Schools, clubs and parents want a small solar car that a child can build in one sitting, then put down in the sun and watch drive off. It should show how sunlight becomes motion, so the working drive has to stay in view. The car runs straight ahead in sunlight and stops in shade. It has no battery.

It is sold as a bagged kit for children of eight and over, who have only the small screwdriver from the bag. They can't solder or glue, and their hands are not strong. The finished car is played with on tables and smooth floors and may be left in the sun.

This is a cheap product, and cost comes first in every choice. The maker runs its own lines for small components and can pay for lasting tools, provided that pieces need no hand trimming or adjustment. It buys in specialised electrical items. Processes and suppliers are open.

| Need | Target or limit |
|---|---|
| Volume | 200,000 kits a year |
| Built size | at most 90 x 80 x 35 mm (length, width, height) |
| Mass | at most 30 g |
| Supply in full sun | 1 V, 0.08 W |
| Start and climb in full sun | a smooth slope of 1 degree |
| Clearance under body and drive | at least 5 mm |
| Push asked of the child for any joint | at most 30 N |
| Hand pressing down on top during building | 50 N |
| Temperature in the sun | up to 50 °C, with the wheels still free |
| Safety | EN 71-1: no sharp points or edges within reach |

---

**What 0.08 watts can move**

1. *Pull needed.* A 30 g car weighs 0.294 N. A slope of 1 degree takes 0.294 x sin 1° = 5.1 mN. I take rolling drag as 1.8% of the weight, or 5.3 mN, and drag in the axle bearings as 1.3 mN at the tread. Both are estimates to be tested. The drive must therefore give about 11.7 mN at the tread.

2. *Motor.* 0.08 W at 1 V is 80 mA. I choose a bought coreless motor, 6 x 14 mm, wound for 1 V and 10 ohm, which draws 10 mA unloaded. An iron-cored motor is cheaper, but its rotor clings to the magnet and must be pulled free at each start. The remaining 70 mA at 0.72 mN m per ampere gives 0.05 mN m.

3. *Ratio.* Straight onto a 30 mm wheel, that torque pulls only 0.05 / 15 = 3.3 mN, so direct drive fails. With 90% efficiency, 11.7 mN needs a ratio of at least 3.9. One spur stage of 8 and 36 teeth gives 4.5. The axle then gets 0.07 x 0.72 x 4.5 x 0.9 = 0.2 mN m, or 0.18 after bearing drag, which is 12 mN at the tread.

4. *Wheel and gear size.* At module 0.5 the gear is 18.6 mm across and clears the floor by 15 - 9.3 = 5.7 mm. A 48-tooth gear for a ratio of 6 would leave 2.7 mm. A 26 mm wheel would pull harder but leave 3.7 mm. Both miss the 5 mm limit.

**Keeping the drive in view**

5. *Layout.* A flat plate carries everything. Its deck is 20 mm above the floor, and the axles are 50 mm apart. The motor lies across the deck with its shaft pointing inward, and the gear rises through a slot on the centre line. A gear outside the plate would also fit the width limit, but it would hide behind a 30 mm wheel. A panel above the motor would cover the drive, so the panel lies beside it.

6. *Panel.* Two silicon cells in series give about 1 V. Their 2 x 10 x 26.8 mm need to turn 15% of full sun (1,000 W/m²) into current for 0.08 W. The bought panel is 30 x 25 mm, potted in epoxy. Its foam pad sits off centre, away from the solder joints, so the panel overhangs it by 14.5 mm on that side and 5.5 mm on the other. On the pad alone, a 50 N press at the far edge would pull on the tape with 50 x 14.5 / 5 = 145 N and tip the panel. The deck therefore has a moulded rest under each overhang, 16 mm long, 0.2 mm lower than the pad and clear of the solder joints and leads.

**Setting the mesh without adjustment**

7. *Motor seat.* Two pairs of chocks on the deck centre the can, and a backstop behind its cap places the pinion across the gear. The rod has 0.2 mm of play in its bearings, so the centre distance is 10.89 mm on the wheels and 11.04 mm when the car is lifted. The pinion has deep roots, which leave 0.14 mm over the gear's tips at the closer distance.

8. *Clamp.* A nickel-plated brass arch, 0.25 mm thick, springs over the can and is held by two screws. It stays put while the child starts them. The screws have about 4 mm of thread in deck and boss.

**Axles that a child can press together**

9. *Bearings.* The 2 mm steel rods turn directly in lugs moulded under the plate. Separate brackets would add four pieces and their screws, and at this torque bushes would bring little.

10. *Press fits.* The bores of wheels and gear slide on the rod at 2.05 mm, and three narrow ribs on 1.92 mm do the gripping. A full round bore 0.08 mm tight would stretch the whole hub, and its force would swing with every moulding error. I estimate 25 N for a wheel or the gear.

11. *End play.* The 67 mm rod bottoms in both hubs, and loose collars fill the room up to the lugs. Lengths alone therefore set 1.2 mm of end play, and the child has nothing to adjust. A fork under the plate backs the gear's hub while the rod goes through. The slot is 2.7 mm wide, so the 1.1 mm gear keeps 0.2 mm from each wall at both ends of the nominal play. Its teeth carry only 0.2 / 9 = 0.022 N, so they can be that thin. Moulding scatter can take 0.4 mm of the play, and 30 °C of warming about 0.2 mm. The fork's spring-back can take another 0.4 mm from the driven axle. With 0.8 mm of play this worst sum of 1.0 mm would pinch, by my estimate in 3 cars in 1,000; 1.2 mm leaves 0.2 mm. Scatter the other way would add 0.4 mm and let the gear rub the slot's wall on the motor's side, so that wall must move out by 0.4 mm before release.

**How the pieces are made**

At 200,000 kits a year every moulded or stamped piece earns a hard tool.

- Plate, ABS: injection moulded and parted at the underside. The lug bores need a slide on each side, and the deck's edges, lugs, fork and rests have 1 degree of draft.
- Wheels, polypropylene: moulded and parted at the crown of the tread. The rows of tread step down from there so that they draw.
- Gear and pinion, acetal: moulded, each with teeth and bore in one mould half so that they run true.
- Collars, LDPE: moulded on a core pin.
- Rods, C45 wire: cut and pointed on a header, tumbled and nickel plated.
- Clamp, half-hard C260 strip: pierced, blanked, formed, tumbled and plated.
- Pad, double-sided foam tape: cut on a steel-rule die.
- Bought: motor, panel, leads, and two 2 x 4.5 mm thread-forming screws. Their 3.2 mm heads pass the clamped arch with 0.15 mm to spare.

The deck has 16 pilot holes, of which the clamp uses two.

**Assembly and wiring**

1. The factory presses the pinion onto the shaft and solders two 0.6 mm leads between motor and panel.
2. The child slips a collar on each rod and presses on one wheel, which becomes a handle.
3. The gear is held in its slot against the fork, and one rod is pushed through from the motor's side. The other rod goes through the idle lugs.
4. The far collars and wheels follow, until the rods bottom.
5. The foam pad goes on the deck. Motor and panel are laid on together, because they are wired together.
6. The clamp snaps over the motor and takes its screws. The leads are tucked inside the plate's edge, clear of the wheels.

Wheels pull off again. To change the motor, the panel must be peeled off too; that is the price of having no plug.

**Check against the brief**

| Target | Verdict |
|---|---|
| Volume | met in the choice of processes: all moulded and stamped pieces come off hard tools |
| Size | met: 80 x 70 x 30 mm, within 90 x 80 x 35 |
| Mass | met: 23 g, at most 30 |
| 1 V, 0.08 W | met by the panel's rating |
| 1 degree slope | to be tested: 12 mN against 11.7 less bearing drag, or 10.4 mN, at 30 g; the finished car is lighter |
| 5 mm clearance | met: 5.7 mm at the gear |
| 30 N push | to be tested: about 25 N estimated |
| 50 N hand | missed under the panel's corners toward the motor: 43 MPa in a deck that yields near 40, so it needs ribs; the rest is to be tested; deck, rods and tape are worked below |
| Free at 50 °C | met by the worst sum: 0.2 mm of end play is left |
| EN 71-1 | to be tested; rod ends are buried in blind hubs, and the clamp is tumbled |
| Straight run, stop in shade | to be tested: play lets each rod skew by 0.2 / 39.5, or 0.3 degrees; the panel alone feeds the motor, which can't turn on less than 10 mA |
| Low cost | not costed; tools, cycle times and prices of motor and panel must be added up before release |

*The 50 N press.* Over the pad, the deck sees 50 x 30 x 20 / 50 = 600 N mm. On a section of 41 x 2 mm that averages 22 MPa, and ABS yields near 40. A rest spreads the press over 16 mm, which lowers the moment to 504 N mm, but the half of the deck on that side takes 0.5 + 12.4 / 39.5 = 81% of it. On 20.5 x 2 mm that averages 30 MPa. A press at a corner of the panel toward the motor is harder on the deck. The near lug takes 50 x 0.65 x 0.88 = 28.6 N, 22 mm from the rest's end, and the push of the pad's edge takes off 38 N mm. The remaining 591 N mm average 43 MPa, so by this sum the deck's skin yields there. With the press at a corner of the panel, the most loaded wheel takes 32.2 N, 9.25 mm outside the middle of its lug. That bends the rod to 298 / 0.785 = 380 MPa, which drawn C45 bears. The corner lies 4.9 mm outside the line from rest to pad, so the tape must hold 50 x 4.9 / 13 = 19 N, or 0.08 MPa over the pad.

*Weak spots*
- The panel's corners reach beyond pad and rests, and there only the tape keeps the panel from tipping. Before release, panel, tape and deck must be tried with 50 N over each rest and at each corner. The deck first needs a rib under each rest, 1.2 mm thick and 6 mm deep, running on past the rest's end to the screw boss near the motor. That brings the 43 MPa down to about 30, whereas a rib only 3 mm deep would raise it. The model has none yet.
- The brief sets no speed. On a level floor the motor needs little current and may outrun a walking child; this has to be timed.

design.py (build123d, millimetres) builds the pieces and their assembly, and ends with product, the parts list, where each made piece names the folder of its shop programs. Its other words: bodies: what moves as one, the first standing still; joins: how the copies of a body hold; joints: a tree, each at 0 in the pose drawn; flexible: thin and springy; couples: gears, screws, belts and cables; rolls: how it runs on the floor; cables: drawn only; order: each copy with the way it comes from, and how far; show: about six seconds of the product at work; along: threaded on before the wire is fixed; yearly: how many are made in a year; spec: the ratings, loads, sizes and flows of such a product; drives: what moves each axis.

FILE: design.py
"""Solar toy car: a panel feeds a coreless motor, which turns one of two axles through a spur stage."""

from math import acos, atan2, cos, degrees, pi, radians, sin, tan

from build123d import *


DRAFT = 1  # of moulded walls, degrees; teeth and bores have none
SLOPE = tan(radians(DRAFT))
LEAD_IN = 0.3  # chamfer of bores and rod ends
ON_BASE = (Align.CENTER, Align.CENTER, Align.MIN)

# Running gear
WHEELBASE = 50
WHEEL_D = 30
AXLE_X = WHEELBASE / 2
AXLE_Z = WHEEL_D / 2
AXLE_D = 2
AXLE_L = 67
HUB_BORE = 2.05  # wheels and gear slide on the plain rod, and only the crush ribs in their bores grip it
GRIP_D = 1.92  # over the ribs' crests: 0.08 tight
CRUSH_RIBS = 3
CRUSH_ARC = 15  # degrees of the bore that a rib takes up: so narrow that it yields and the hub is hardly stretched
CRUSH_RAMP = 0.5  # a rib's lead-in
END_PLAY = 1.2  # of each axle between its collars: room for the lengths' scatter, the sun's heat and the spring-back of the gear's fork, 1.0 at worst
COLLAR_D = 5
COLLAR_BORE = 2.1  # a loose spacer between hub and lug, so that it can't be set to pinch the lug

# Chassis plate
PLATE_L = 60
PLATE_W = 41
PLATE_T = 2
PLATE_CORNER = 0.8
PLATE_EDGE = 0.2
AXLE_DROP = 3  # axle centre below the plate's underside
PLATE_Z = AXLE_Z + AXLE_DROP
DECK_Z = PLATE_Z + PLATE_T
HOLE_D = 1.6  # pilot for a 2 mm thread-forming screw
HOLE_MOUTH = 0.15
HOLE_ROW_Y = 14.5
HOLE_XS = (-27.5, -22.5, -12.5, 0, 12.5, 22.5, 27.5)
MOTOR_X = (HOLE_XS[1] + HOLE_XS[2]) / 2  # between the two holes that take the clamp screws
EYE_HOLE_Y = 8.3  # two more holes, beside the eye of the keyhole
HOLES = [(x, side * y) for x, y in [*((x, HOLE_ROW_Y) for x in HOLE_XS), (MOTOR_X, EYE_HOLE_Y)] for side in (-1, 1)]
SLOT_W = 2.7  # keeps the gear off both walls over the axle's end play
SLOT_MOUTH = 0.4
EYE_D = 6.2
EYE_BLEND = 1.5
LUG_W = 5  # the axles run in lugs under the plate's edges
LUG_T = 2.5
LUG_H = 5
LUG_Y = 21  # outer face, proud of the plate so that the collar bears on it
LUG_CORNER = 0.4
LUG_TOE = 1.5  # radius of the lower corners
LUG_ROOT = 0.3  # a skirt blends each lug into the plate
LUG_BORE = 2.2
FUNNEL_W = 3.6  # leads the rod into the far lug from inside; open below, so that the core draws it
FUNNEL_DEPTH = 0.8
FORK_GAP = 2.5  # two prongs astride the driven rod back the gear's hub while the rod is pushed through, and so set the gear in its slot
PRONG_T = 1.2
PRONG_L = 3.5
BOSS_D = 4  # under the holes that can take the clamp screws, for two diameters of thread
BOSS_H = 2.3
BOSS_EDGE = 0.6  # keeps the boss clear of the driven axle
BOSSES = [(x, side * HOLE_ROW_Y) for x in HOLE_XS[1:3] for side in (-1, 1)]
CRADLE_X = (1, 2)  # a pair of chocks under each end of the motor's can, from its axis: they set the gears' centre distance
CRADLE_H = 0.55
CRADLE_L = 2.5
CRADLE_SETBACK = 0.6  # from the can's face
BACKSTOP_T = 1  # the motor's cap lies against it, which puts the pinion across the gear
BACKSTOP_H = 1.2

# Wheel: the open rim lies on z = 0, the face looks to +z
WHEEL_R = WHEEL_D / 2
TYRE_W = 8
CROWN_Z = 2.8  # the mould parts here
TREAD_ROW = 1.6  # width of the rows between crown and shoulder
TREAD_STEP = 0.16  # each row lies this much lower than the last, so that the staggered grooves draw
TREAD_BLOCKS = 72
GROOVE_W = 0.4
GROOVE_DEPTH = 0.15
SHOULDER = 0.3
SIPES = 48  # slanted grooves in the side wall
SIPE_W = 0.35
SIPE_L = 2.4
SIPE_DEPTH = 0.12
SIPE_R = 13.9
SIPE_SLANT = -45
BEAD_R = 12.6  # ring groove between side wall and face
BEAD_DEPTH = 0.25
FACE_R = 12
FACE_Z = 8.8
FACE_EDGE = 0.2
FACE_T = 1.5
FLOOR_Z = FACE_Z - FACE_T  # behind the face, and at the bottom of the bore
FLOOR_R = 11
DRUM_R = 13.8  # inside
RIM_BEVEL = (0.35, 1.5)  # the open rim thins by this much over this depth
SIDE_WALL = 1.2
INSIDE_CORNER = 0.4
SPOKES = 6
SPOKE_W = 2.5
WINDOW_R = (5.1, 10.1)
WINDOW_CORNER = 0.9
SPOKE_BACK = 0.6  # the spokes are rounded behind
DOT_D = 1.1
DOT_R = 3.9
DOT_DEPTH = 0.5
CAP_RING_R = (1.75, 2.3)
CAP_RING_DEPTH = 0.3
CAP_RING_DRAFT = 15
HUB_D = 5
HUB_PROUD = 0.6  # beyond the open rim
HUB_BLEND = 1.2  # the hub flares into the back of the face
WHEEL_GRIP_L = 3.5  # of the crush ribs, at the bottom of the bore: a wheel goes on with about 25 N
RIB_T = 0.95  # at its root
RIB_R = (2, 14.1)  # from inside the hub into the drum
RIB_HUB_Z = 1  # a rib's edge sweeps from the hub down to the spoke and up the drum again
RIB_LOW = (8.5, 6.1)
RIB_DRUM_Z = 3.2
RIM_Y = AXLE_L / 2 - FLOOR_Z  # the rod bottoms in both hubs
COLLAR_Y = LUG_Y + END_PLAY / 2
COLLAR_L = RIM_Y - HUB_PROUD - COLLAR_Y  # it reaches the hub, so that rod, hubs and collars set the end play by their lengths
WHEEL_TURNS = {(-1, -1): 12, (-1, 1): 27, (1, -1): 5, (1, 1): 10}

# Spur stage, 4.5 to 1
MODULE = 0.5
PRESSURE_ANGLE = 20
GEAR_TEETH = 36
PINION_TEETH = 8
SHIFT = 0.4  # outward on the pinion and inward on the gear, against undercut
GEAR_THINNING = 0.15  # with the pinion's, leaves 0.1 of backlash when the lugs rest on the rod
PINION_THINNING = 0.05
GEAR_DEDENDUM = 1.25  # modules
PINION_DEDENDUM = 1.5  # deep, so that the gear's tips stay clear when the lugs rest on the rod
GEAR_D = MODULE * (GEAR_TEETH + 2 - 2 * SHIFT)
ROOT_FILLET = 0.3 * MODULE
GEAR_T = 1.1
GEAR_HUB_D = 4.5
GEAR_HUB_ROOT = 0.4
GEAR_L = 5  # over the hub
GEAR_GRIP_L = 1.8  # of the crush ribs, in the plane of the teeth and the root of the hub: the rod goes through with about 25 N
FORK_Y = GEAR_L - GEAR_T / 2 + END_PLAY / 2  # the hub meets the fork as the near collar meets its lug, with the gear 0.2 off the slot's wall
PINION_D = 5.2  # tips shortened to keep their land
PINION_L = 5.5
PINION_BORE = 0.83  # blind: the shaft's tip bottoms in it and keeps the pinion off the motor's nose
PINION_GRIP_D = 0.72  # over the crests of its crush ribs: 0.08 tight
PINION_GRIP_L = 1  # it goes on with about 7 N, under the 10 N that such a motor bears along its shaft
PINION_GAP = 0.6  # from the can's face
RATIO = GEAR_TEETH / PINION_TEETH

# Coreless motor, bought: the can's face lies on z = 0, the shaft points to +z
MOTOR_D = 6
MOTOR_L = 14
MOTOR_Y = -3.6
MOTOR_Z = DECK_Z + MOTOR_D / 2
SHAFT_D = 0.8
SHAFT_OUT = 5
SHAFT_TIP = 0.1
CAN_WALL = 0.3
CAN_EDGE = 0.4
CAN_NOTCH = 0.9  # two notches in the rim key the cap
NOSE_D = 2.2
NOSE_H = 0.3
SLEEVE_D = 2  # the can's central sleeve carries magnet and bushes
SLEEVE_L = 9.6
BUSH_D = 1.5
BUSH_L = 1.3
BUSH_BORE = 0.84
MAGNET_D = 4.2
MAGNET_L = 8.4
MAGNET_Z = -9.4
BASKET_D = (4.5, 5.1)  # self-supporting copper winding
BASKET_L = 9.6
ROTOR_HUB_T = 0.8
ROTOR_HUB_Z = -10.5
COMMUTATOR_D = 1.3
COMMUTATOR_L = 2
CAP_L = 3.2
CAP_PROUD = 0.3
CAP_EDGE = 0.25
CAP_ROOM_D = 4
CAP_ROOM_L = 1.8
BRUSH_T = 0.1
BRUSH_W = 0.6
BRUSH_L = 2.6
BRUSH_Z = -11.8
BRUSH_SET = 0.02  # each brush is sprung this far against the commutator
TERMINAL_R = 2.1  # where the leads enter the cap
TERMINAL_D = 0.7
TERMINAL_TURN = -25
MESH_ANGLE = degrees(atan2(MOTOR_Z - AXLE_Z, MOTOR_X + AXLE_X))

# Motor clamp: the feet lie on z = 0, the arch runs along y
CLAMP_T = 0.25
CLAMP_GRIP = 0.04  # the arch is drawn this far into the can
CLAMP_FREE = 3  # and closed so many degrees further than it sits: 0.2 tight on the can in all
ARCH_R = MOTOR_D / 2 - CLAMP_GRIP
ARCH_W = 7.5
ARCH_TUCK = 5  # the legs lean in, degrees: their round knees, 5.5 apart, spring over the can from above with 3 N
CLAMP_BEND_R = 0.3
KNEE_Z = CLAMP_T + CLAMP_BEND_R  # centre of the bend between leg and foot
KNEE_X = (ARCH_R + KNEE_Z - (MOTOR_D / 2 - KNEE_Z) * sin(radians(ARCH_TUCK))) / cos(radians(ARCH_TUCK))
FOOT_X = (3.4, 7.4)
FOOT_W = 10
FOOT_CORNER = 0.8
FOOT_HEEL = 0.3
CLAMP_HOLE_D = 2.2  # a close fit on the screws; the two spare holes take the same size
CLAMP_HOLE_X = MOTOR_X - HOLE_XS[1]
CLAMP_HOLE_PITCH = 5.5
CLAMP_Y = CLAMP_HOLE_PITCH / 2 - HOLE_ROW_Y

# Thread-forming screw 2 x 4.5 with a small pan head and a PH0 recess, bought
SCREW_D = 2
SCREW_L = 4.5  # ends just inside its boss
SCREW_PITCH = 0.6
SCREW_POINT = 0.5
SCREW_HEAD_D = 3.2
SCREW_HEAD_H = 1.3
SCREW_HEAD_EDGE = 0.6
RECESS_D = 2.2
RECESS_W = 0.5
RECESS_DEPTH = 1
RECESS_ANGLE = 55

# Solar panel, bought: its back lies on z = 0, the ribbons are at its -y end
PANEL_X = 5
PANEL_W = 25
PANEL_L = 30
PANEL_CORNER = 0.3
BOARD_T = 0.8
COAT_T = 1.4
COAT_ROUND = (2.1, 1.5)  # the epoxy falls away to the long and the short edges over these widths
PANEL_T = BOARD_T + COAT_T
CELL_W = 10
CELL_L = 26.8
CELL_T = 0.2
CELL_GAP = 0.6
CELL_PITCH = CELL_W + CELL_GAP
CELL_Z = PANEL_T - CELL_T
FOIL_T = 0.05  # lands under the cells, lines and ribbons on them
FINGERS = 7
FINGER_W = 0.15
FINGER_PITCH = 1.4
RIBBON_W = 1
RIBBON_L = 6  # a short tinned ribbon is soldered on each cell's bus line
RIBBON_Y = (RIBBON_W - CELL_L) / 2
BUS_W = 0.2
LINK_T = 0.1  # where the first cell's bus line dives under the second
SOLDER_X = 10.7  # plus at -x, minus at +x, on the back
SOLDER_D = (1.2, 1.8)
SOLDER_H = 0.9
VIA_D = 0.6

# Double-sided foam pad
PAD_L = 24
PAD_W = 10
PAD_T = 1.5
PAD_Y = 4.5
PAD_CORNER = 0.5
PANEL_Z = DECK_Z + PAD_T

# Rests on the deck, one under each overhang of the panel
REST_L = 16  # ends short of the solder joints
REST_W = 1.2
REST_Y = 12.4  # between the pad and the row of holes
REST_H = PAD_T - 0.2  # the panel sticks to the pad first and meets the rests only under a hand

LEAD_D = 0.6


def downward(z):
    """A sketch plane at z from which features grow toward -z."""
    return Plane((0, 0, z), x_dir=(1, 0, 0), z_dir=(0, 0, -1))


def ribbed_bore(d, depth, grip_d, rib_l):
    """The room of a bore that runs from its chamfered mouth on z = 0 to +z, with crush ribs at its far end."""
    with BuildPart() as bore:
        Cylinder(d / 2, depth, align=ON_BASE)
        with BuildPart(mode=Mode.PRIVATE) as rib:
            with BuildSketch(Plane.XZ):
                Polygon((d / 2, depth - rib_l - CRUSH_RAMP), (d, depth), (grip_d / 2, depth), (grip_d / 2, depth - rib_l), align=None)
            revolve(axis=Axis.Z, revolution_arc=CRUSH_ARC)
        with PolarLocations(0, CRUSH_RIBS):
            add(rib.part, mode=Mode.SUBTRACT)
        Cone(d / 2 + LEAD_IN, d / 2, LEAD_IN, align=ON_BASE)
    return bore.part


def make_chassis_plate():
    """The underside lies on z = 0, where the mould parts."""
    with BuildPart() as plate:
        # Deck, with a keyhole for the gear
        with BuildSketch() as deck:
            RectangleRounded(PLATE_L, PLATE_W, PLATE_CORNER)
            with Locations((MOTOR_X, 0)):
                Circle(EYE_D / 2, mode=Mode.SUBTRACT)
                Rectangle(PLATE_L / 2, SLOT_W, align=(Align.MAX, Align.CENTER), mode=Mode.SUBTRACT)
            slot_corners = deck.vertices().filter_by_position(Axis.Y, -SLOT_W, SLOT_W).group_by(Axis.X)
            fillet(slot_corners[1], EYE_BLEND)
            fillet(deck.vertices().filter_by_position(Axis.Y, -SLOT_W, SLOT_W).group_by(Axis.X)[0], SLOT_MOUTH)
        extrude(amount=PLATE_T, taper=DRAFT)
        fillet(plate.faces().sort_by(Axis.Z)[-1].edges(), PLATE_EDGE)
        # Screw bosses and holes
        with BuildSketch(downward(0)):
            with Locations(*BOSSES):
                Circle(BOSS_D / 2)
        extrude(amount=BOSS_H - BOSS_EDGE, taper=DRAFT)
        extrude(plate.faces().group_by(Axis.Z)[0], amount=BOSS_EDGE, taper=45)
        with Locations(*[(x, y, PLATE_T) for x, y in HOLES]):
            CounterSinkHole(HOLE_D / 2, HOLE_D / 2 + HOLE_MOUTH, PLATE_T + BOSS_H, 90)
        # Cradle and backstop for the motor
        cap_y = MOTOR_Y - MOTOR_L - CAP_PROUD
        with BuildSketch(*[Plane.XZ.offset(-y) for y in (MOTOR_Y - CRADLE_SETBACK, cap_y + CRADLE_L)]):
            with Locations((MOTOR_X, PLATE_T)):
                with GridLocations(sum(CRADLE_X), 0, 2, 1):
                    Rectangle(CRADLE_X[1] - CRADLE_X[0], CRADLE_H, align=(Align.CENTER, Align.MIN))
                Circle(MOTOR_D / 2, align=(Align.CENTER, Align.MIN), mode=Mode.SUBTRACT)
        extrude(amount=CRADLE_L)
        with Locations((MOTOR_X, cap_y, PLATE_T)):
            Box(2 * CRADLE_X[1], BACKSTOP_T, BACKSTOP_H, align=(Align.CENTER, Align.MAX, Align.MIN))
        # Rests for the panel
        with BuildSketch(Plane.XY.offset(PLATE_T)):
            with Locations((PANEL_X, -REST_Y), (PANEL_X, REST_Y)):
                Rectangle(REST_L, REST_W)
        extrude(amount=REST_H, taper=DRAFT)
        # Axle lugs, bored from outside by two side cores
        with BuildSketch(downward(0)):
            with GridLocations(WHEELBASE, 2 * LUG_Y - LUG_T, 2, 2):
                RectangleRounded(LUG_W, LUG_T, LUG_CORNER)
        extrude(amount=LUG_H, taper=DRAFT)
        with BuildSketch(Plane.XZ):
            with Locations((0, -LUG_H)):
                with GridLocations(WHEELBASE, 0, 2, 1):
                    Rectangle(2 * LUG_W, 2 * LUG_TOE)
                    RectangleRounded(LUG_W, 2 * LUG_H, LUG_TOE, align=(Align.CENTER, Align.MIN), mode=Mode.SUBTRACT)
        extrude(amount=LUG_Y, both=True, mode=Mode.SUBTRACT)
        with BuildSketch(downward(0)):
            with GridLocations(WHEELBASE, 2 * (LUG_Y - LUG_ROOT) - LUG_T - PLATE_EDGE, 2, 2):
                RectangleRounded(LUG_W + 2 * LUG_ROOT, LUG_T - PLATE_EDGE, LUG_CORNER + LUG_ROOT)
        extrude(amount=LUG_ROOT + PLATE_EDGE, taper=45)
        with Locations(*[Pos(end * AXLE_X, side * LUG_Y, -AXLE_DROP) * Rot(-90 * side, 0, 0) for end in (-1, 1) for side in (-1, 1)]):
            CounterSinkHole(LUG_BORE / 2, LUG_BORE / 2 + LEAD_IN, LUG_T, 90)
        with BuildSketch(Plane.XZ.offset(LUG_T - LUG_Y)):
            for x in (-AXLE_X, AXLE_X):
                SlotCenterPoint((x, -LUG_H), (x, -AXLE_DROP), FUNNEL_W)
        extrude(amount=-FUNNEL_DEPTH, taper=45, mode=Mode.SUBTRACT)
        # The gear's fork, each prong on a skirt
        for skirt, height, taper in ((0, LUG_H, DRAFT), (LUG_ROOT, LUG_ROOT + PLATE_EDGE, 45)):
            with BuildSketch(downward(0)):
                with Locations((-AXLE_X, -FORK_Y - PRONG_L / 2)):
                    with GridLocations(FORK_GAP + PRONG_T, 0, 2, 1):
                        RectangleRounded(PRONG_T + 2 * skirt, PRONG_L + 2 * skirt, LUG_ROOT + skirt)
            extrude(amount=height, taper=taper)
    return plate.part


def tread_rows():
    """Each row of blocks as (z toward the crown, z toward the edge, radius toward the crown)."""
    drop = TREAD_STEP + TREAD_ROW * SLOPE
    outer = [(CROWN_Z + k * TREAD_ROW, CROWN_Z + (k + 1) * TREAD_ROW if k < 2 else TYRE_W, WHEEL_R - k * drop) for k in range(3)]
    return [(CROWN_Z, 0, WHEEL_R), *outer]


def make_wheel():
    rows = tread_rows()
    tread = [point for start, end, r in rows[1:] for point in ((r, start), (r - (end - start) * SLOPE, end))]
    edge_r = tread[-1][0]
    wall_z = TYRE_W - SIDE_WALL
    hub_root_r = HUB_D / 2 + (FLOOR_Z + HUB_PROUD) * SLOPE
    bore = ribbed_bore(HUB_BORE, FLOOR_Z + HUB_PROUD, GRIP_D, WHEEL_GRIP_L)
    with BuildPart() as wheel:
        # A rib behind each spoke, its edge swept hollow
        with BuildSketch(downward(FLOOR_Z)):
            with PolarLocations(sum(RIB_R) / 2, SPOKES, 180 / SPOKES):
                Rectangle(RIB_R[1] - RIB_R[0], RIB_T)
        extrude(amount=FLOOR_Z, taper=DRAFT)
        with BuildSketch(Plane.XZ):
            with BuildLine():
                Spline((HUB_D / 2, RIB_HUB_Z), RIB_LOW, (DRUM_R, RIB_DRUM_Z))
                Polyline((DRUM_R, RIB_DRUM_Z), (WHEEL_R, RIB_DRUM_Z), (WHEEL_R, -1), (0, -1), (0, RIB_HUB_Z), (HUB_D / 2, RIB_HUB_Z))
            make_face()
        revolve(axis=Axis.Z, mode=Mode.SUBTRACT)
        # Drum, face and hub
        with BuildSketch(Plane.XZ) as section:
            with BuildLine():
                Polyline(
                    (0, -HUB_PROUD), (HUB_D / 2, -HUB_PROUD), (hub_root_r, FLOOR_Z), (FLOOR_R, FLOOR_Z), (FLOOR_R + FLOOR_Z - wall_z, wall_z),
                    (DRUM_R - (wall_z - RIM_BEVEL[1]) * SLOPE, wall_z), (DRUM_R, RIM_BEVEL[1]), (DRUM_R + RIM_BEVEL[0], 0), (WHEEL_R - CROWN_Z * SLOPE, 0), *tread[:-1],
                    (edge_r + SHOULDER * SLOPE, TYRE_W - SHOULDER), (edge_r - SHOULDER, TYRE_W), (BEAD_R, TYRE_W), (BEAD_R - BEAD_DEPTH, TYRE_W - BEAD_DEPTH),
                    (FACE_R + FACE_EDGE / 2, TYRE_W - BEAD_DEPTH), (FACE_R, FACE_Z), (0, FACE_Z), close=True,
                )
            make_face()
            fillet(section.vertices().group_by(Axis.Y)[-1].sort_by(Axis.X)[-1], FACE_EDGE)
            inside = section.vertices().filter_by_position(Axis.Y, wall_z, FLOOR_Z).filter_by_position(Axis.X, 0, DRUM_R).sort_by(Axis.X)
            fillet(inside[1:], INSIDE_CORNER)
            fillet(section.vertices().sort_by_distance(inside[0])[0], HUB_BLEND)
        revolve(axis=Axis.Z)
        with Locations((0, 0, -HUB_PROUD)):
            add(bore, mode=Mode.SUBTRACT)
        # Windows, which widen toward the back
        with BuildSketch(Plane.XY.offset(FLOOR_Z)) as windows:
            Circle(WINDOW_R[1])
            Circle(WINDOW_R[0], mode=Mode.SUBTRACT)
            with PolarLocations(FACE_R / 2, SPOKES, 180 / SPOKES):
                Rectangle(FACE_R, SPOKE_W, mode=Mode.SUBTRACT)
            fillet(windows.vertices(), WINDOW_CORNER)
        extrude(amount=FACE_T, taper=DRAFT, mode=Mode.SUBTRACT)
        fillet(wheel.edges(Select.LAST).group_by(Axis.Z)[0], SPOKE_BACK)
        # Wheel-nut dots and the ring round the hub cap
        with BuildSketch(downward(FACE_Z)):
            with PolarLocations(DOT_R, SPOKES):
                Circle(DOT_D / 2)
        extrude(amount=DOT_DEPTH, taper=DRAFT, mode=Mode.SUBTRACT)
        with BuildSketch(Plane.XZ):
            with Locations((sum(CAP_RING_R) / 2, FACE_Z)):
                Trapezoid(CAP_RING_R[1] - CAP_RING_R[0], CAP_RING_DEPTH, 90 - CAP_RING_DRAFT, rotation=180, align=(Align.CENTER, Align.MIN))
        revolve(axis=Axis.Z, mode=Mode.SUBTRACT)
        # Tread: V-grooves, every other row turned by half a block
        for k, (start, end, r) in enumerate(rows):
            with BuildPart(mode=Mode.PRIVATE) as groove:
                for z, at in ((start, r), (end, r - abs(end - start) * SLOPE)):
                    with BuildSketch(Plane.XY.offset(z)):
                        Polygon((at - GROOVE_DEPTH, 0), (at + GROOVE_DEPTH, -GROOVE_W), (at + GROOVE_DEPTH, GROOVE_W), align=None)
                loft(ruled=True)
            with PolarLocations(0, TREAD_BLOCKS, k % 2 * 180 / TREAD_BLOCKS):
                add(groove.part, mode=Mode.SUBTRACT)
        with BuildSketch(Plane.XY.offset(TYRE_W)):
            with PolarLocations(SIPE_R, SIPES):
                Rectangle(SIPE_L, SIPE_W, rotation=SIPE_SLANT)
        extrude(amount=-SIPE_DEPTH, mode=Mode.SUBTRACT)
    return wheel.part


def make_axle():
    """A plain rod, centred on the origin, along z."""
    with BuildPart() as axle:
        Cylinder(AXLE_D / 2, AXLE_L)
        chamfer(axle.edges().filter_by(GeomType.CIRCLE), LEAD_IN)
    return axle.part


def make_collar():
    """The face that bears on the lug lies on z = 0."""
    with BuildPart() as collar:
        with BuildSketch():
            Circle(COLLAR_D / 2)
        extrude(amount=COLLAR_L, taper=DRAFT)
        with Locations(Rot(180, 0, 0)):
            CounterSinkHole(COLLAR_BORE / 2, COLLAR_BORE / 2 + LEAD_IN, COLLAR_L, 90)
    return collar.part


def spur_outline(teeth, shift, tip_d, dedendum, thinning):
    """Involute teeth, the first on +x; below the base circle the flanks run straight to the root."""
    pitch_r = MODULE * teeth / 2
    base_r = pitch_r * cos(radians(PRESSURE_ANGLE))
    root_r = pitch_r - MODULE * (dedendum - shift)
    tip_r = tip_d / 2
    thickness = MODULE * (pi / 2 + 2 * shift * tan(radians(PRESSURE_ANGLE))) - thinning

    def involute(r):
        angle = acos(min(base_r / r, 1))
        return tan(angle) - angle

    def flank(r, middle, side):
        angle = middle + side * (thickness / (2 * pitch_r) + involute(pitch_r) - involute(r))
        return r * cos(angle), r * sin(angle)

    radii = [base_r + (tip_r - base_r) * f for f in (0, 0.15, 0.4, 0.7, 1)]
    step = 2 * pi / teeth
    with BuildSketch() as outline:
        with BuildLine():
            for middle in (k * step for k in range(teeth)):
                for side in (-1, 1):
                    Line(flank(root_r, middle, side), flank(base_r, middle, side))
                    Spline(*[flank(r, middle, side) for r in radii])
                RadiusArc(flank(tip_r, middle, -1), flank(tip_r, middle, 1), -tip_r)
                RadiusArc(flank(root_r, middle, 1), flank(root_r, middle + step, -1), -root_r)
        make_face()
        fillet([corner for corner in outline.vertices() if Vector(corner).length < (root_r + base_r) / 2], ROOT_FILLET)
    return outline.sketch


def make_spur_gear():
    """The plain face lies on z = 0, the hub points to +z."""
    teeth = spur_outline(GEAR_TEETH, -SHIFT, GEAR_D, GEAR_DEDENDUM, GEAR_THINNING)
    bore = ribbed_bore(HUB_BORE, GEAR_L, GRIP_D, GEAR_GRIP_L)
    with BuildPart() as gear:
        extrude(teeth, amount=GEAR_T, dir=(0, 0, 1))
        with BuildSketch(Plane.XY.offset(GEAR_T)):
            Circle(GEAR_HUB_D / 2)
        extrude(amount=GEAR_L - GEAR_T, taper=DRAFT)
        web = gear.faces().filter_by(Plane.XY).sort_by(Axis.Z)[1]
        fillet(web.inner_wires()[0].edges(), GEAR_HUB_ROOT)
        with Locations(downward(GEAR_L)):
            add(bore, mode=Mode.SUBTRACT)
        # The rod enters at the plain face
        Cone(HUB_BORE / 2 + LEAD_IN, 0, HUB_BORE / 2 + LEAD_IN, align=ON_BASE, mode=Mode.SUBTRACT)
    return gear.part


def make_pinion():
    """The end toward the motor lies on z = 0."""
    teeth = spur_outline(PINION_TEETH, SHIFT, PINION_D, PINION_DEDENDUM, PINION_THINNING)
    bore = ribbed_bore(PINION_BORE, SHAFT_OUT - PINION_GAP, PINION_GRIP_D, PINION_GRIP_L)
    with BuildPart() as pinion:
        extrude(teeth, amount=PINION_L, dir=(0, 0, 1))
        add(bore, mode=Mode.SUBTRACT)
    return pinion.part


def make_motor_clamp():
    def around(x, z, r, angle):
        return x + r * cos(radians(angle)), z + r * sin(radians(angle))

    arch, knee = (0, MOTOR_D / 2), (KNEE_X, KNEE_Z)
    with BuildPart() as clamp:
        # Half of the arch, with its leg and knee
        with BuildSketch(Plane.XZ):
            with BuildLine():
                for arch_r, knee_r in ((ARCH_R, KNEE_Z), (ARCH_R + CLAMP_T, CLAMP_BEND_R)):
                    CenterArc(arch, arch_r, -ARCH_TUCK, 90 + ARCH_TUCK)
                    Line(around(*arch, arch_r, -ARCH_TUCK), around(*knee, knee_r, 180 - ARCH_TUCK))
                    CenterArc(knee, knee_r, 180 - ARCH_TUCK, 90 + ARCH_TUCK)
                Line(around(*arch, ARCH_R, 90), around(*arch, ARCH_R + CLAMP_T, 90))
                Polyline((KNEE_X, 0), (FOOT_X[0], 0), (FOOT_X[0], CLAMP_T), (KNEE_X, CLAMP_T))
            make_face()
        extrude(amount=ARCH_W / 2, both=True)
        # Foot with two holes
        with BuildSketch() as foot:
            with Locations((sum(FOOT_X) / 2, 0)):
                Rectangle(FOOT_X[1] - FOOT_X[0], FOOT_W)
            fillet(foot.vertices().group_by(Axis.X)[-1], FOOT_CORNER)
            fillet(foot.vertices().group_by(Axis.X)[0], FOOT_HEEL)
            with Locations((CLAMP_HOLE_X, -CLAMP_HOLE_PITCH / 2), (CLAMP_HOLE_X, CLAMP_HOLE_PITCH / 2)):
                Circle(CLAMP_HOLE_D / 2, mode=Mode.SUBTRACT)
        extrude(amount=CLAMP_T)
        mirror(about=Plane.YZ)
    return clamp.part


def make_foam_pad():
    with BuildPart() as pad:
        with BuildSketch():
            RectangleRounded(PAD_L, PAD_W, PAD_CORNER)
        extrude(amount=PAD_T)
    return pad.part


def make_clamp_screw():
    with BuildPart() as screw:
        Cylinder(SCREW_HEAD_D / 2, SCREW_HEAD_H, align=ON_BASE)
        fillet(screw.edges().group_by(Axis.Z)[-1], SCREW_HEAD_EDGE)
        with Locations((0, 0, -SCREW_L)):
            Cylinder(SCREW_D / 2, SCREW_L, align=ON_BASE)
        chamfer(screw.edges().group_by(Axis.Z)[0], SCREW_POINT)
        for plane in (Plane.XZ, Plane.YZ):
            with BuildSketch(plane):
                with Locations((0, SCREW_HEAD_H)):
                    Trapezoid(RECESS_D, RECESS_DEPTH, RECESS_ANGLE, rotation=180, align=(Align.CENTER, Align.MIN))
            extrude(amount=RECESS_W / 2, both=True, mode=Mode.SUBTRACT)
    return screw.part


def ring(outer_d, inner_d, length, z=0):
    """A plain sleeve of the motor, standing on z."""
    with BuildPart() as sleeve:
        with BuildSketch(Plane.XY.offset(z)):
            Circle(outer_d / 2)
            Circle(inner_d / 2, mode=Mode.SUBTRACT)
        extrude(amount=length)
    return sleeve.part


def make_motor_can():
    with BuildPart() as can:
        with BuildSketch(Plane.XZ) as section:
            with BuildLine():
                Polyline(
                    (BUSH_D / 2, NOSE_H), (NOSE_D / 2, NOSE_H), (NOSE_D / 2, 0), (MOTOR_D / 2, 0), (MOTOR_D / 2, -MOTOR_L), (MOTOR_D / 2 - CAN_WALL, -MOTOR_L),
                    (MOTOR_D / 2 - CAN_WALL, -CAN_EDGE), (SLEEVE_D / 2, -CAN_EDGE), (SLEEVE_D / 2, -SLEEVE_L), (BUSH_D / 2, -SLEEVE_L), close=True,
                )
            make_face()
            fillet(section.vertices().group_by(Axis.X)[-1].sort_by(Axis.Y)[-1], CAN_EDGE)
        revolve(axis=Axis.Z)
        with Locations((0, 0, -MOTOR_L)):
            Box(2 * MOTOR_D, CAN_NOTCH, CAN_NOTCH, align=ON_BASE, mode=Mode.SUBTRACT)
    return can.part


def make_motor_magnet():
    return ring(MAGNET_D, SLEEVE_D, MAGNET_L, MAGNET_Z)


def make_motor_bush():
    return ring(BUSH_D, BUSH_BORE, BUSH_L)


def make_motor_winding():
    return ring(BASKET_D[1], BASKET_D[0], BASKET_L, ROTOR_HUB_Z)


def make_motor_hub():
    return ring(BASKET_D[0], SHAFT_D, ROTOR_HUB_T, ROTOR_HUB_Z)


def make_motor_commutator():
    return ring(COMMUTATOR_D, SHAFT_D, COMMUTATOR_L, ROTOR_HUB_Z - COMMUTATOR_L)


def make_motor_shaft():
    tail = ROTOR_HUB_Z - COMMUTATOR_L
    with BuildPart() as shaft:
        with Locations((0, 0, tail)):
            Cylinder(SHAFT_D / 2, SHAFT_OUT - tail, align=ON_BASE)
        chamfer(shaft.edges().group_by(Axis.Z)[-1], SHAFT_TIP)
    return shaft.part


def make_motor_brush():
    """A spring blade that lies against the commutator, on the post that takes a lead."""
    with BuildPart() as brush:
        with Locations((TERMINAL_R, (COMMUTATOR_D + BRUSH_T) / 2 - BRUSH_SET, BRUSH_Z)):
            Box(BRUSH_L, BRUSH_T, BRUSH_W, align=(Align.MAX, Align.CENTER, Align.CENTER))
        with Locations((TERMINAL_R, 0, BRUSH_Z)):
            Box(TERMINAL_D / 2, COMMUTATOR_D + 2 * BRUSH_T, BRUSH_W)
        with BuildSketch(Plane.XY.offset(BRUSH_Z)):
            with Locations((TERMINAL_R, 0)):
                Circle(TERMINAL_D / 2)
        extrude(amount=-(MOTOR_L + CAP_PROUD + BRUSH_Z))
    return brush.part


def make_motor_cap():
    back = -MOTOR_L - CAP_PROUD
    brush = make_motor_brush()
    with BuildPart() as cap:
        with Locations((0, 0, back)):
            Cylinder(MOTOR_D / 2 - CAN_WALL, CAP_L, align=ON_BASE)
        fillet(cap.edges().group_by(Axis.Z)[0], CAP_EDGE)
        with Locations((0, 0, -MOTOR_L)):
            Box(MOTOR_D - CAN_WALL / 2, CAN_NOTCH, CAN_NOTCH, align=ON_BASE)
        with Locations((0, 0, back + CAP_L)):
            Hole(CAP_ROOM_D / 2, CAP_ROOM_L)
        with PolarLocations(0, 2):
            add(brush, mode=Mode.SUBTRACT)
    return cap.part


def make_panel_cell():
    with BuildPart() as cell:
        Box(CELL_W, CELL_L, CELL_T, align=ON_BASE)
    return cell.part


def make_panel_conductors():
    """The two cells in series: plus pad, land, first cell, its bus line, land, second cell, its bus line, minus pad."""
    land_z = CELL_Z - FOIL_T
    tail = SOLDER_X + RIBBON_W / 2
    from_left = (Align.MIN, Align.CENTER)
    with BuildPart() as conductors:
        # A land under each cell, with its tail
        with BuildSketch(Plane.XY.offset(land_z)):
            with GridLocations(CELL_PITCH, 0, 2, 1):
                Rectangle(CELL_W, CELL_L)
            with Locations((-tail, RIBBON_Y), (0, RIBBON_Y)):
                Rectangle(CELL_W / 2, RIBBON_W, align=from_left)
        extrude(amount=FOIL_T)
        # Collector lines, a bus line and a ribbon on each cell
        with BuildSketch(Plane.XY.offset(PANEL_T)):
            with GridLocations(CELL_PITCH, 0, 2, 1):
                with GridLocations(FINGER_PITCH, 0, FINGERS, 1):
                    Rectangle(FINGER_W, CELL_L)
                with Locations((-CELL_W / 2, RIBBON_Y)):
                    Rectangle(RIBBON_L, RIBBON_W, align=from_left)
            with Locations((-CELL_W - CELL_GAP / 2, RIBBON_Y)):
                Rectangle(CELL_W + CELL_GAP / 2, BUS_W, align=from_left)
            with Locations((CELL_GAP, RIBBON_Y)):
                Rectangle(tail - CELL_GAP, BUS_W, align=from_left)
        extrude(amount=FOIL_T)
        with Locations((0, RIBBON_Y, land_z)):
            Box(LINK_T, BUS_W, PANEL_T + FOIL_T - land_z, align=ON_BASE)
        # Vias to the solder pads on the back
        for side, height in ((-1, land_z), (1, PANEL_T)):
            with Locations((side * SOLDER_X, RIBBON_Y, 0)):
                Cylinder(VIA_D / 2, height, align=ON_BASE)
                Cone(SOLDER_D[0] / 2, SOLDER_D[1] / 2, SOLDER_H, align=(Align.CENTER, Align.CENTER, Align.MAX))
    return conductors.part


def make_panel_board():
    with BuildPart() as board:
        with BuildSketch():
            RectangleRounded(PANEL_W, PANEL_L, PANEL_CORNER)
            with Locations((-SOLDER_X, RIBBON_Y), (SOLDER_X, RIBBON_Y)):
                Circle(VIA_D / 2, mode=Mode.SUBTRACT)
        extrude(amount=BOARD_T)
    return board.part


def make_panel_coat():
    """A pillow of epoxy on the black board, mitred at its corners."""
    cell, conductors = make_panel_cell(), make_panel_conductors()
    with BuildPart() as coat:
        for plane, width, fall, mode in zip((Plane.XZ, Plane.YZ), (PANEL_W, PANEL_L), COAT_ROUND, (Mode.ADD, Mode.INTERSECT)):
            edge, flat = width / 2, width / 2 - fall
            with BuildSketch(plane):
                with BuildLine():
                    Line((-flat, PANEL_T), (flat, PANEL_T))
                    for side in (-1, 1):
                        TangentArc((side * flat, PANEL_T), (side * edge, BOARD_T), tangent=(side, 0))
                    Line((-edge, BOARD_T), (edge, BOARD_T))
                make_face()
            extrude(amount=PANEL_L, both=True, mode=mode)
        with Locations((-CELL_PITCH / 2, 0, CELL_Z), (CELL_PITCH / 2, 0, CELL_Z)):
            add(cell, mode=Mode.SUBTRACT)
        add(conductors, mode=Mode.SUBTRACT)
    return coat.part


def on_axle(end, side, y, turn=0):
    """A place on the driven (end -1) or idle axle, y from the middle, with z pointing out to that side."""
    return Pos(end * AXLE_X, side * y, AXLE_Z) * Rot(-90 * side, 0, 0) * Rot(0, 0, turn)


def in_motor(z=0, turn=TERMINAL_TURN):
    """A place on the motor's axis, z ahead of the can's face."""
    return Pos(MOTOR_X, MOTOR_Y + z, MOTOR_Z) * Rot(-90, 0, 0) * Rot(0, 0, turn)


def terminal(side):
    """Where a lead leaves the motor's cap."""
    return list((in_motor(-MOTOR_L - CAP_PROUD) * Pos(side * TERMINAL_R, 0, 0)).position)


def solder_pad(side):
    """Where a lead leaves the panel."""
    return [PANEL_X + side * SOLDER_X, RIBBON_Y - sum(SOLDER_D) / 4, PANEL_Z - SOLDER_H / 2]

if __name__ == "__main__":
    wheel, axle, collar, screw = make_wheel(), make_axle(), make_collar(), make_clamp_screw()
    bush, brush, cell = make_motor_bush(), make_motor_brush(), make_panel_cell()
    on_panel = Pos(PANEL_X, 0, PANEL_Z)
    assembly = Compound(children=[
        Pos(0, 0, PLATE_Z) * make_chassis_plate(),  # Chassis plate-1
        *[on_axle(end, 1, 0) * axle for end in (-1, 1)],  # Axle
        *[on_axle(end, side, COLLAR_Y) * collar for end, side in WHEEL_TURNS],  # Collar
        *[on_axle(end, side, RIM_Y, turn) * wheel for (end, side), turn in WHEEL_TURNS.items()],  # Wheel
        on_axle(-1, 1, -GEAR_T / 2, -MESH_ANGLE) * make_spur_gear(),  # Spur gear-1
        in_motor(PINION_GAP, 180 / PINION_TEETH - MESH_ANGLE) * make_pinion(),  # Pinion-1
        in_motor() * make_motor_can(),  # Motor can-1
        in_motor() * make_motor_magnet(),  # Motor magnet-1
        *[in_motor(z) * bush for z in (NOSE_H - BUSH_L, -SLEEVE_L)],  # Motor bush
        in_motor() * make_motor_cap(),  # Motor cap-1
        *[in_motor(0, TERMINAL_TURN + turn) * brush for turn in (0, 180)],  # Motor brush
        in_motor() * make_motor_shaft(),  # Motor shaft-1
        in_motor() * make_motor_hub(),  # Motor hub-1
        in_motor() * make_motor_winding(),  # Motor winding-1
        in_motor() * make_motor_commutator(),  # Motor commutator-1
        Pos(MOTOR_X, CLAMP_Y, DECK_Z) * make_motor_clamp(),  # Motor clamp-1
        *[Pos(MOTOR_X + side * CLAMP_HOLE_X, -HOLE_ROW_Y, DECK_Z + CLAMP_T) * screw for side in (-1, 1)],  # Clamp screw
        Pos(PANEL_X, PAD_Y, DECK_Z) * make_foam_pad(),  # Foam pad-1
        on_panel * make_panel_board(),  # Panel board-1
        *[on_panel * Pos(side * CELL_PITCH / 2, 0, CELL_Z) * cell for side in (-1, 1)],  # Panel cell
        on_panel * make_panel_conductors(),  # Panel conductors-1
        on_panel * make_panel_coat(),  # Panel coat-1
    ])

# The winding is chosen to suit the panel
MOTOR = "coreless motor 6 x 14, shaft 0.8, 1 V, 10 ohm, 12000 rpm and 10 mA without load"
PANEL = "small solar panel 1 V 80 mA 0.08 W, 30 x 25 x 2.2, epoxy"
STALL_TORQUE = 0.0002  # N m at the axle: 80 mA less 10 mA of friction, at 0.72 mN m an ampere, through 4.5 to 1 at 90%
RUNNING_TORQUE = 0.00018  # less the drag of the lugs: 12 mN of pull
STATOR = ["Motor can-1", "Motor magnet-1", "Motor bush-1", "Motor bush-2", "Motor cap-1", "Motor brush-1", "Motor brush-2"]
ROTOR = ["Motor shaft-1", "Motor hub-1", "Motor winding-1", "Motor commutator-1"]
PANEL_PARTS = ["Panel board-1", "Panel cell-1", "Panel cell-2", "Panel conductors-1", "Panel coat-1"]
ON_DRIVEN_AXLE = ["Spur gear-1", "Wheel-1", "Wheel-2"]
ON_IDLE_AXLE = ["Wheel-3", "Wheel-4"]
OUT_OF_MESH = [2 * cos(radians(MESH_ANGLE)), 0, 2 * sin(radians(MESH_ANGLE))]  # the motor enters its cradle along the gears' line of centres
# The slack of both leads lies in loops on the deck, inside the plate's edge and clear of the wheels
RED_LOOP = [((-2.4, -15.3, 20.5), (1, -0.1, 0)), ((5.2, -15.4, 20.4), (1, -0.1, 0)), ((7.8, -17.8, 20.4), (0, -1, 0)), ((4.8, -20.1, 20.4), (-1, -0.05, 0)), ((-3.5, -20.15, 20.4), (-1, 0, 0)), ((-9.5, -20.15, 20.9), (-1, 0, 0.25)), ((-13.6, -20.1, 22.9), (-1, 0.05, 0.5))]
BLACK_LOOP = [((12.3, -18.6, 20.8), (-1, -0.8, 0)), ((6.5, -20.1, 21.1), (-1, 0, 0)), ((-4, -19.6, 20.9), (-1, 0.1, -0.05)), ((-10, -19.2, 20.5), (-1, 0, 0)), ((-17, -20.1, 21.3), (-1, 0, 0.3))]

product = {
    "name": "DIY solar powered toy car",
    "yearly": 200000,
    "pieces": {
        "Chassis plate": {"folder": "chassis_plate", "material": "ABS", "finish": "#6fe018 plastic"},
        "Wheel": {"folder": "wheel", "material": "PP", "finish": "#303030 plastic"},
        "Axle": {"folder": "axle", "material": "steel C45", "finish": "nickel"},
        "Collar": {"folder": "collar", "material": "LDPE", "finish": "white plastic"},  # uncoloured and milky
        "Spur gear": {"folder": "spur_gear", "material": "acetal (POM)", "finish": "white plastic"},
        "Pinion": {"folder": "pinion", "material": "acetal (POM)", "finish": "white plastic"},
        "Motor clamp": {"folder": "motor_clamp", "material": "brass C260", "finish": "nickel", "flexible": True},  # half hard under the plating, so that the arch keeps its spring
        "Foam pad": {"folder": "foam_pad", "material": "foam", "finish": "black foam"},  # foam tape with adhesive on both faces
        "Clamp screw": {"bought": "thread-forming pan head screw 2 x 4.5, cross recess PH0, head 3.2", "material": "steel", "finish": "blackened steel", "grams": 0.15,
                        "threads": [{"male": True, "d": SCREW_D, "pitch": -SCREW_PITCH, "from": [0, 0, 0], "to": [0, 0, -SCREW_L]}]},
        "Motor can": {"bought": MOTOR, "material": "steel, nickel plated", "finish": "nickel", "grams": 0.75},
        "Motor magnet": {"bought": MOTOR, "material": "neodymium magnet", "finish": "dark grey paint", "grams": 0.67},
        "Motor bush": {"bought": MOTOR, "material": "sintered bronze", "finish": "bronze", "grams": 0.01},
        "Motor cap": {"bought": MOTOR, "material": "PA6", "finish": "black plastic", "grams": 0.06},
        "Motor brush": {"bought": MOTOR, "material": "silver alloy", "finish": "brass", "grams": 0.01},
        "Motor shaft": {"bought": MOTOR, "material": "stainless steel", "finish": "steel", "grams": 0.07},
        "Motor hub": {"bought": MOTOR, "material": "PA6", "finish": "white plastic", "grams": 0.02},
        "Motor winding": {"bought": MOTOR, "material": "copper", "finish": "copper", "grams": 0.25},
        "Motor commutator": {"bought": MOTOR, "material": "copper, silver plated", "finish": "copper", "grams": 0.01},
        "Panel board": {"bought": PANEL, "material": "fibreglass and epoxy", "finish": "black plastic", "grams": 1.1},
        "Panel cell": {"bought": PANEL, "material": "silicon", "finish": "#30354a plastic", "grams": 0.12},
        "Panel conductors": {"bought": PANEL, "material": "tinned copper", "finish": "tinned", "grams": 0.3},
        "Panel coat": {"bought": PANEL, "material": "epoxy", "finish": "black plastic", "grams": 0.85},
    },
    "bodies": {
        "chassis": ["Chassis plate-1"],
        "driven axle": ["Axle-1", *ON_DRIVEN_AXLE, "Collar-1", "Collar-2"],
        "idle axle": ["Axle-2", *ON_IDLE_AXLE, "Collar-3", "Collar-4"],
        "rotor": [*ROTOR, "Pinion-1"],
    },
    "joins": [
        *[[copy, "Axle-1", "press"] for copy in ON_DRIVEN_AXLE],
        *[[copy, "Axle-2", "press"] for copy in ON_IDLE_AXLE],
        ["Pinion-1", "Motor shaft-1", "press"],
        ["Motor clamp-1", "Motor can-1", "clamp"],
        ["Foam pad-1", "Chassis plate-1", "glue"],  # the tape's own adhesive, here and on the panel
        ["Panel board-1", "Foam pad-1", "glue"],
        *[["Panel coat-1", copy, "glue"] for copy in ("Panel board-1", "Panel cell-1", "Panel cell-2")],  # potted by the panel's maker
    ],
    "joints": [
        {"name": "driven axle", "type": "hinge", "on": "chassis", "moves": "driven axle", "at": [-AXLE_X, 0, AXLE_Z], "axis": [0, 1, 0]},
        {"name": "idle axle", "type": "hinge", "on": "chassis", "moves": "idle axle", "at": [AXLE_X, 0, AXLE_Z], "axis": [0, 1, 0]},
        {"name": "motor", "type": "hinge", "on": "chassis", "moves": "rotor", "at": [MOTOR_X, MOTOR_Y, MOTOR_Z], "axis": [0, 1, 0]},
    ],
    "couples": [{"follows": "motor", "drive": "driven axle", "ratio": -RATIO, "between": ["Pinion-1", "Spur gear-1"]}],
    "drives": [{"joint": "driven axle", "by": ["Motor can-1", "Motor shaft-1"], "rated": RUNNING_TORQUE, "peak": STALL_TORQUE, "speed": 1920, "brake": False}],
    "rolls": {"along": [1, 0, 0], "wheels": [["driven axle", "Wheel-1", "Wheel-2"], ["idle axle", "Wheel-3", "Wheel-4"]], "driven_by": "driven axle"},
    # One rail: the solar panel, 1 V and 80 mA in full sun; it limits the current itself, so a stalled motor needs no fuse.
    # The motor hangs on it directly: red lead from the plus pad to one brush, black lead from the other brush to the minus pad.
    # There is no driver, switch, brake or sensor; shade stops the car. Panel and motor come with the leads soldered on.
    "cables": [
        {"d": LEAD_D, "finish": "red plastic", "through": [["chassis", solder_pad(-1), [0.4, -1, 0]], *[["chassis", *point] for point in RED_LOOP], ["chassis", terminal(1), [0, 1, 0]]]},
        {"d": LEAD_D, "finish": "black plastic", "through": [["chassis", solder_pad(1), [0, -1, 0]], *[["chassis", *point] for point in BLACK_LOOP], ["chassis", terminal(-1), [0, 1, 0]]]},
    ],
    "order": [
        {"put": ["Chassis plate-1"]},
        # Each rod takes its near wheel first, as a handle to push it by
        *[{"group": group, "steps": [
            {"put": [rod]},
            {"put": [near_collar], "from": [0, -1, 0], "travel": 15},
            {"put": [near_wheel], "from": [0, -1, 0], "travel": 12},
        ]} for group, rod, near_collar, near_wheel in (("driven rod", "Axle-1", "Collar-1", "Wheel-1"), ("idle rod", "Axle-2", "Collar-3", "Wheel-3"))],
        {"put": ["Spur gear-1"], "from": [-1, 0, 0], "travel": 20},  # held against its fork until the rod is through it
        {"put": ["@driven rod"], "from": [0, -1, 0], "travel": 60},  # until the collar meets its lug
        {"put": ["@idle rod"], "from": [0, -1, 0], "travel": 60},
        {"put": ["Collar-2", "Collar-4"], "from": [0, 1, 0], "travel": 15},
        {"put": ["Wheel-2", "Wheel-4"], "from": [0, 1, 0], "travel": 12},  # pressed against the near wheels until the rods bottom
        {"put": ["Foam pad-1"], "from": [0, 0, 1], "travel": 12},
        {"group": "drive", "steps": [
            {"put": [*STATOR, *ROTOR]},
            {"put": ["Pinion-1"], "from": [0, 1, 0], "travel": 8},
        ]},
        {"put": ["@drive", *PANEL_PARTS], "path": [OUT_OF_MESH, [0, 0, 15]]},  # wired together, so laid on together, one in each hand
        {"put": ["Motor clamp-1"], "from": [0, 0, 1], "travel": 12},
        {"put": ["Clamp screw-1", "Clamp screw-2"], "from": [0, 0, 1], "travel": 12},
    ],
    "show": [
        {"move": {"driven axle": 540}, "seconds": 2.5},
        {"move": {"driven axle": 1440}, "seconds": 3.5, "steady": True},
    ],
    "spec": {
        "size": [80, 70, 30], "grams": 23, "volts": 1, "watts": 0.08,
        "loads": [
            {"joint": "driven axle", "newton_metres": STALL_TORQUE},
            {"on": "Chassis plate-1", "newtons": 50, "way": [0, 0, -1], "at": [PANEL_X, PAD_Y, DECK_Z]},  # a hand presses the panel onto its pad
        ],
    },
}
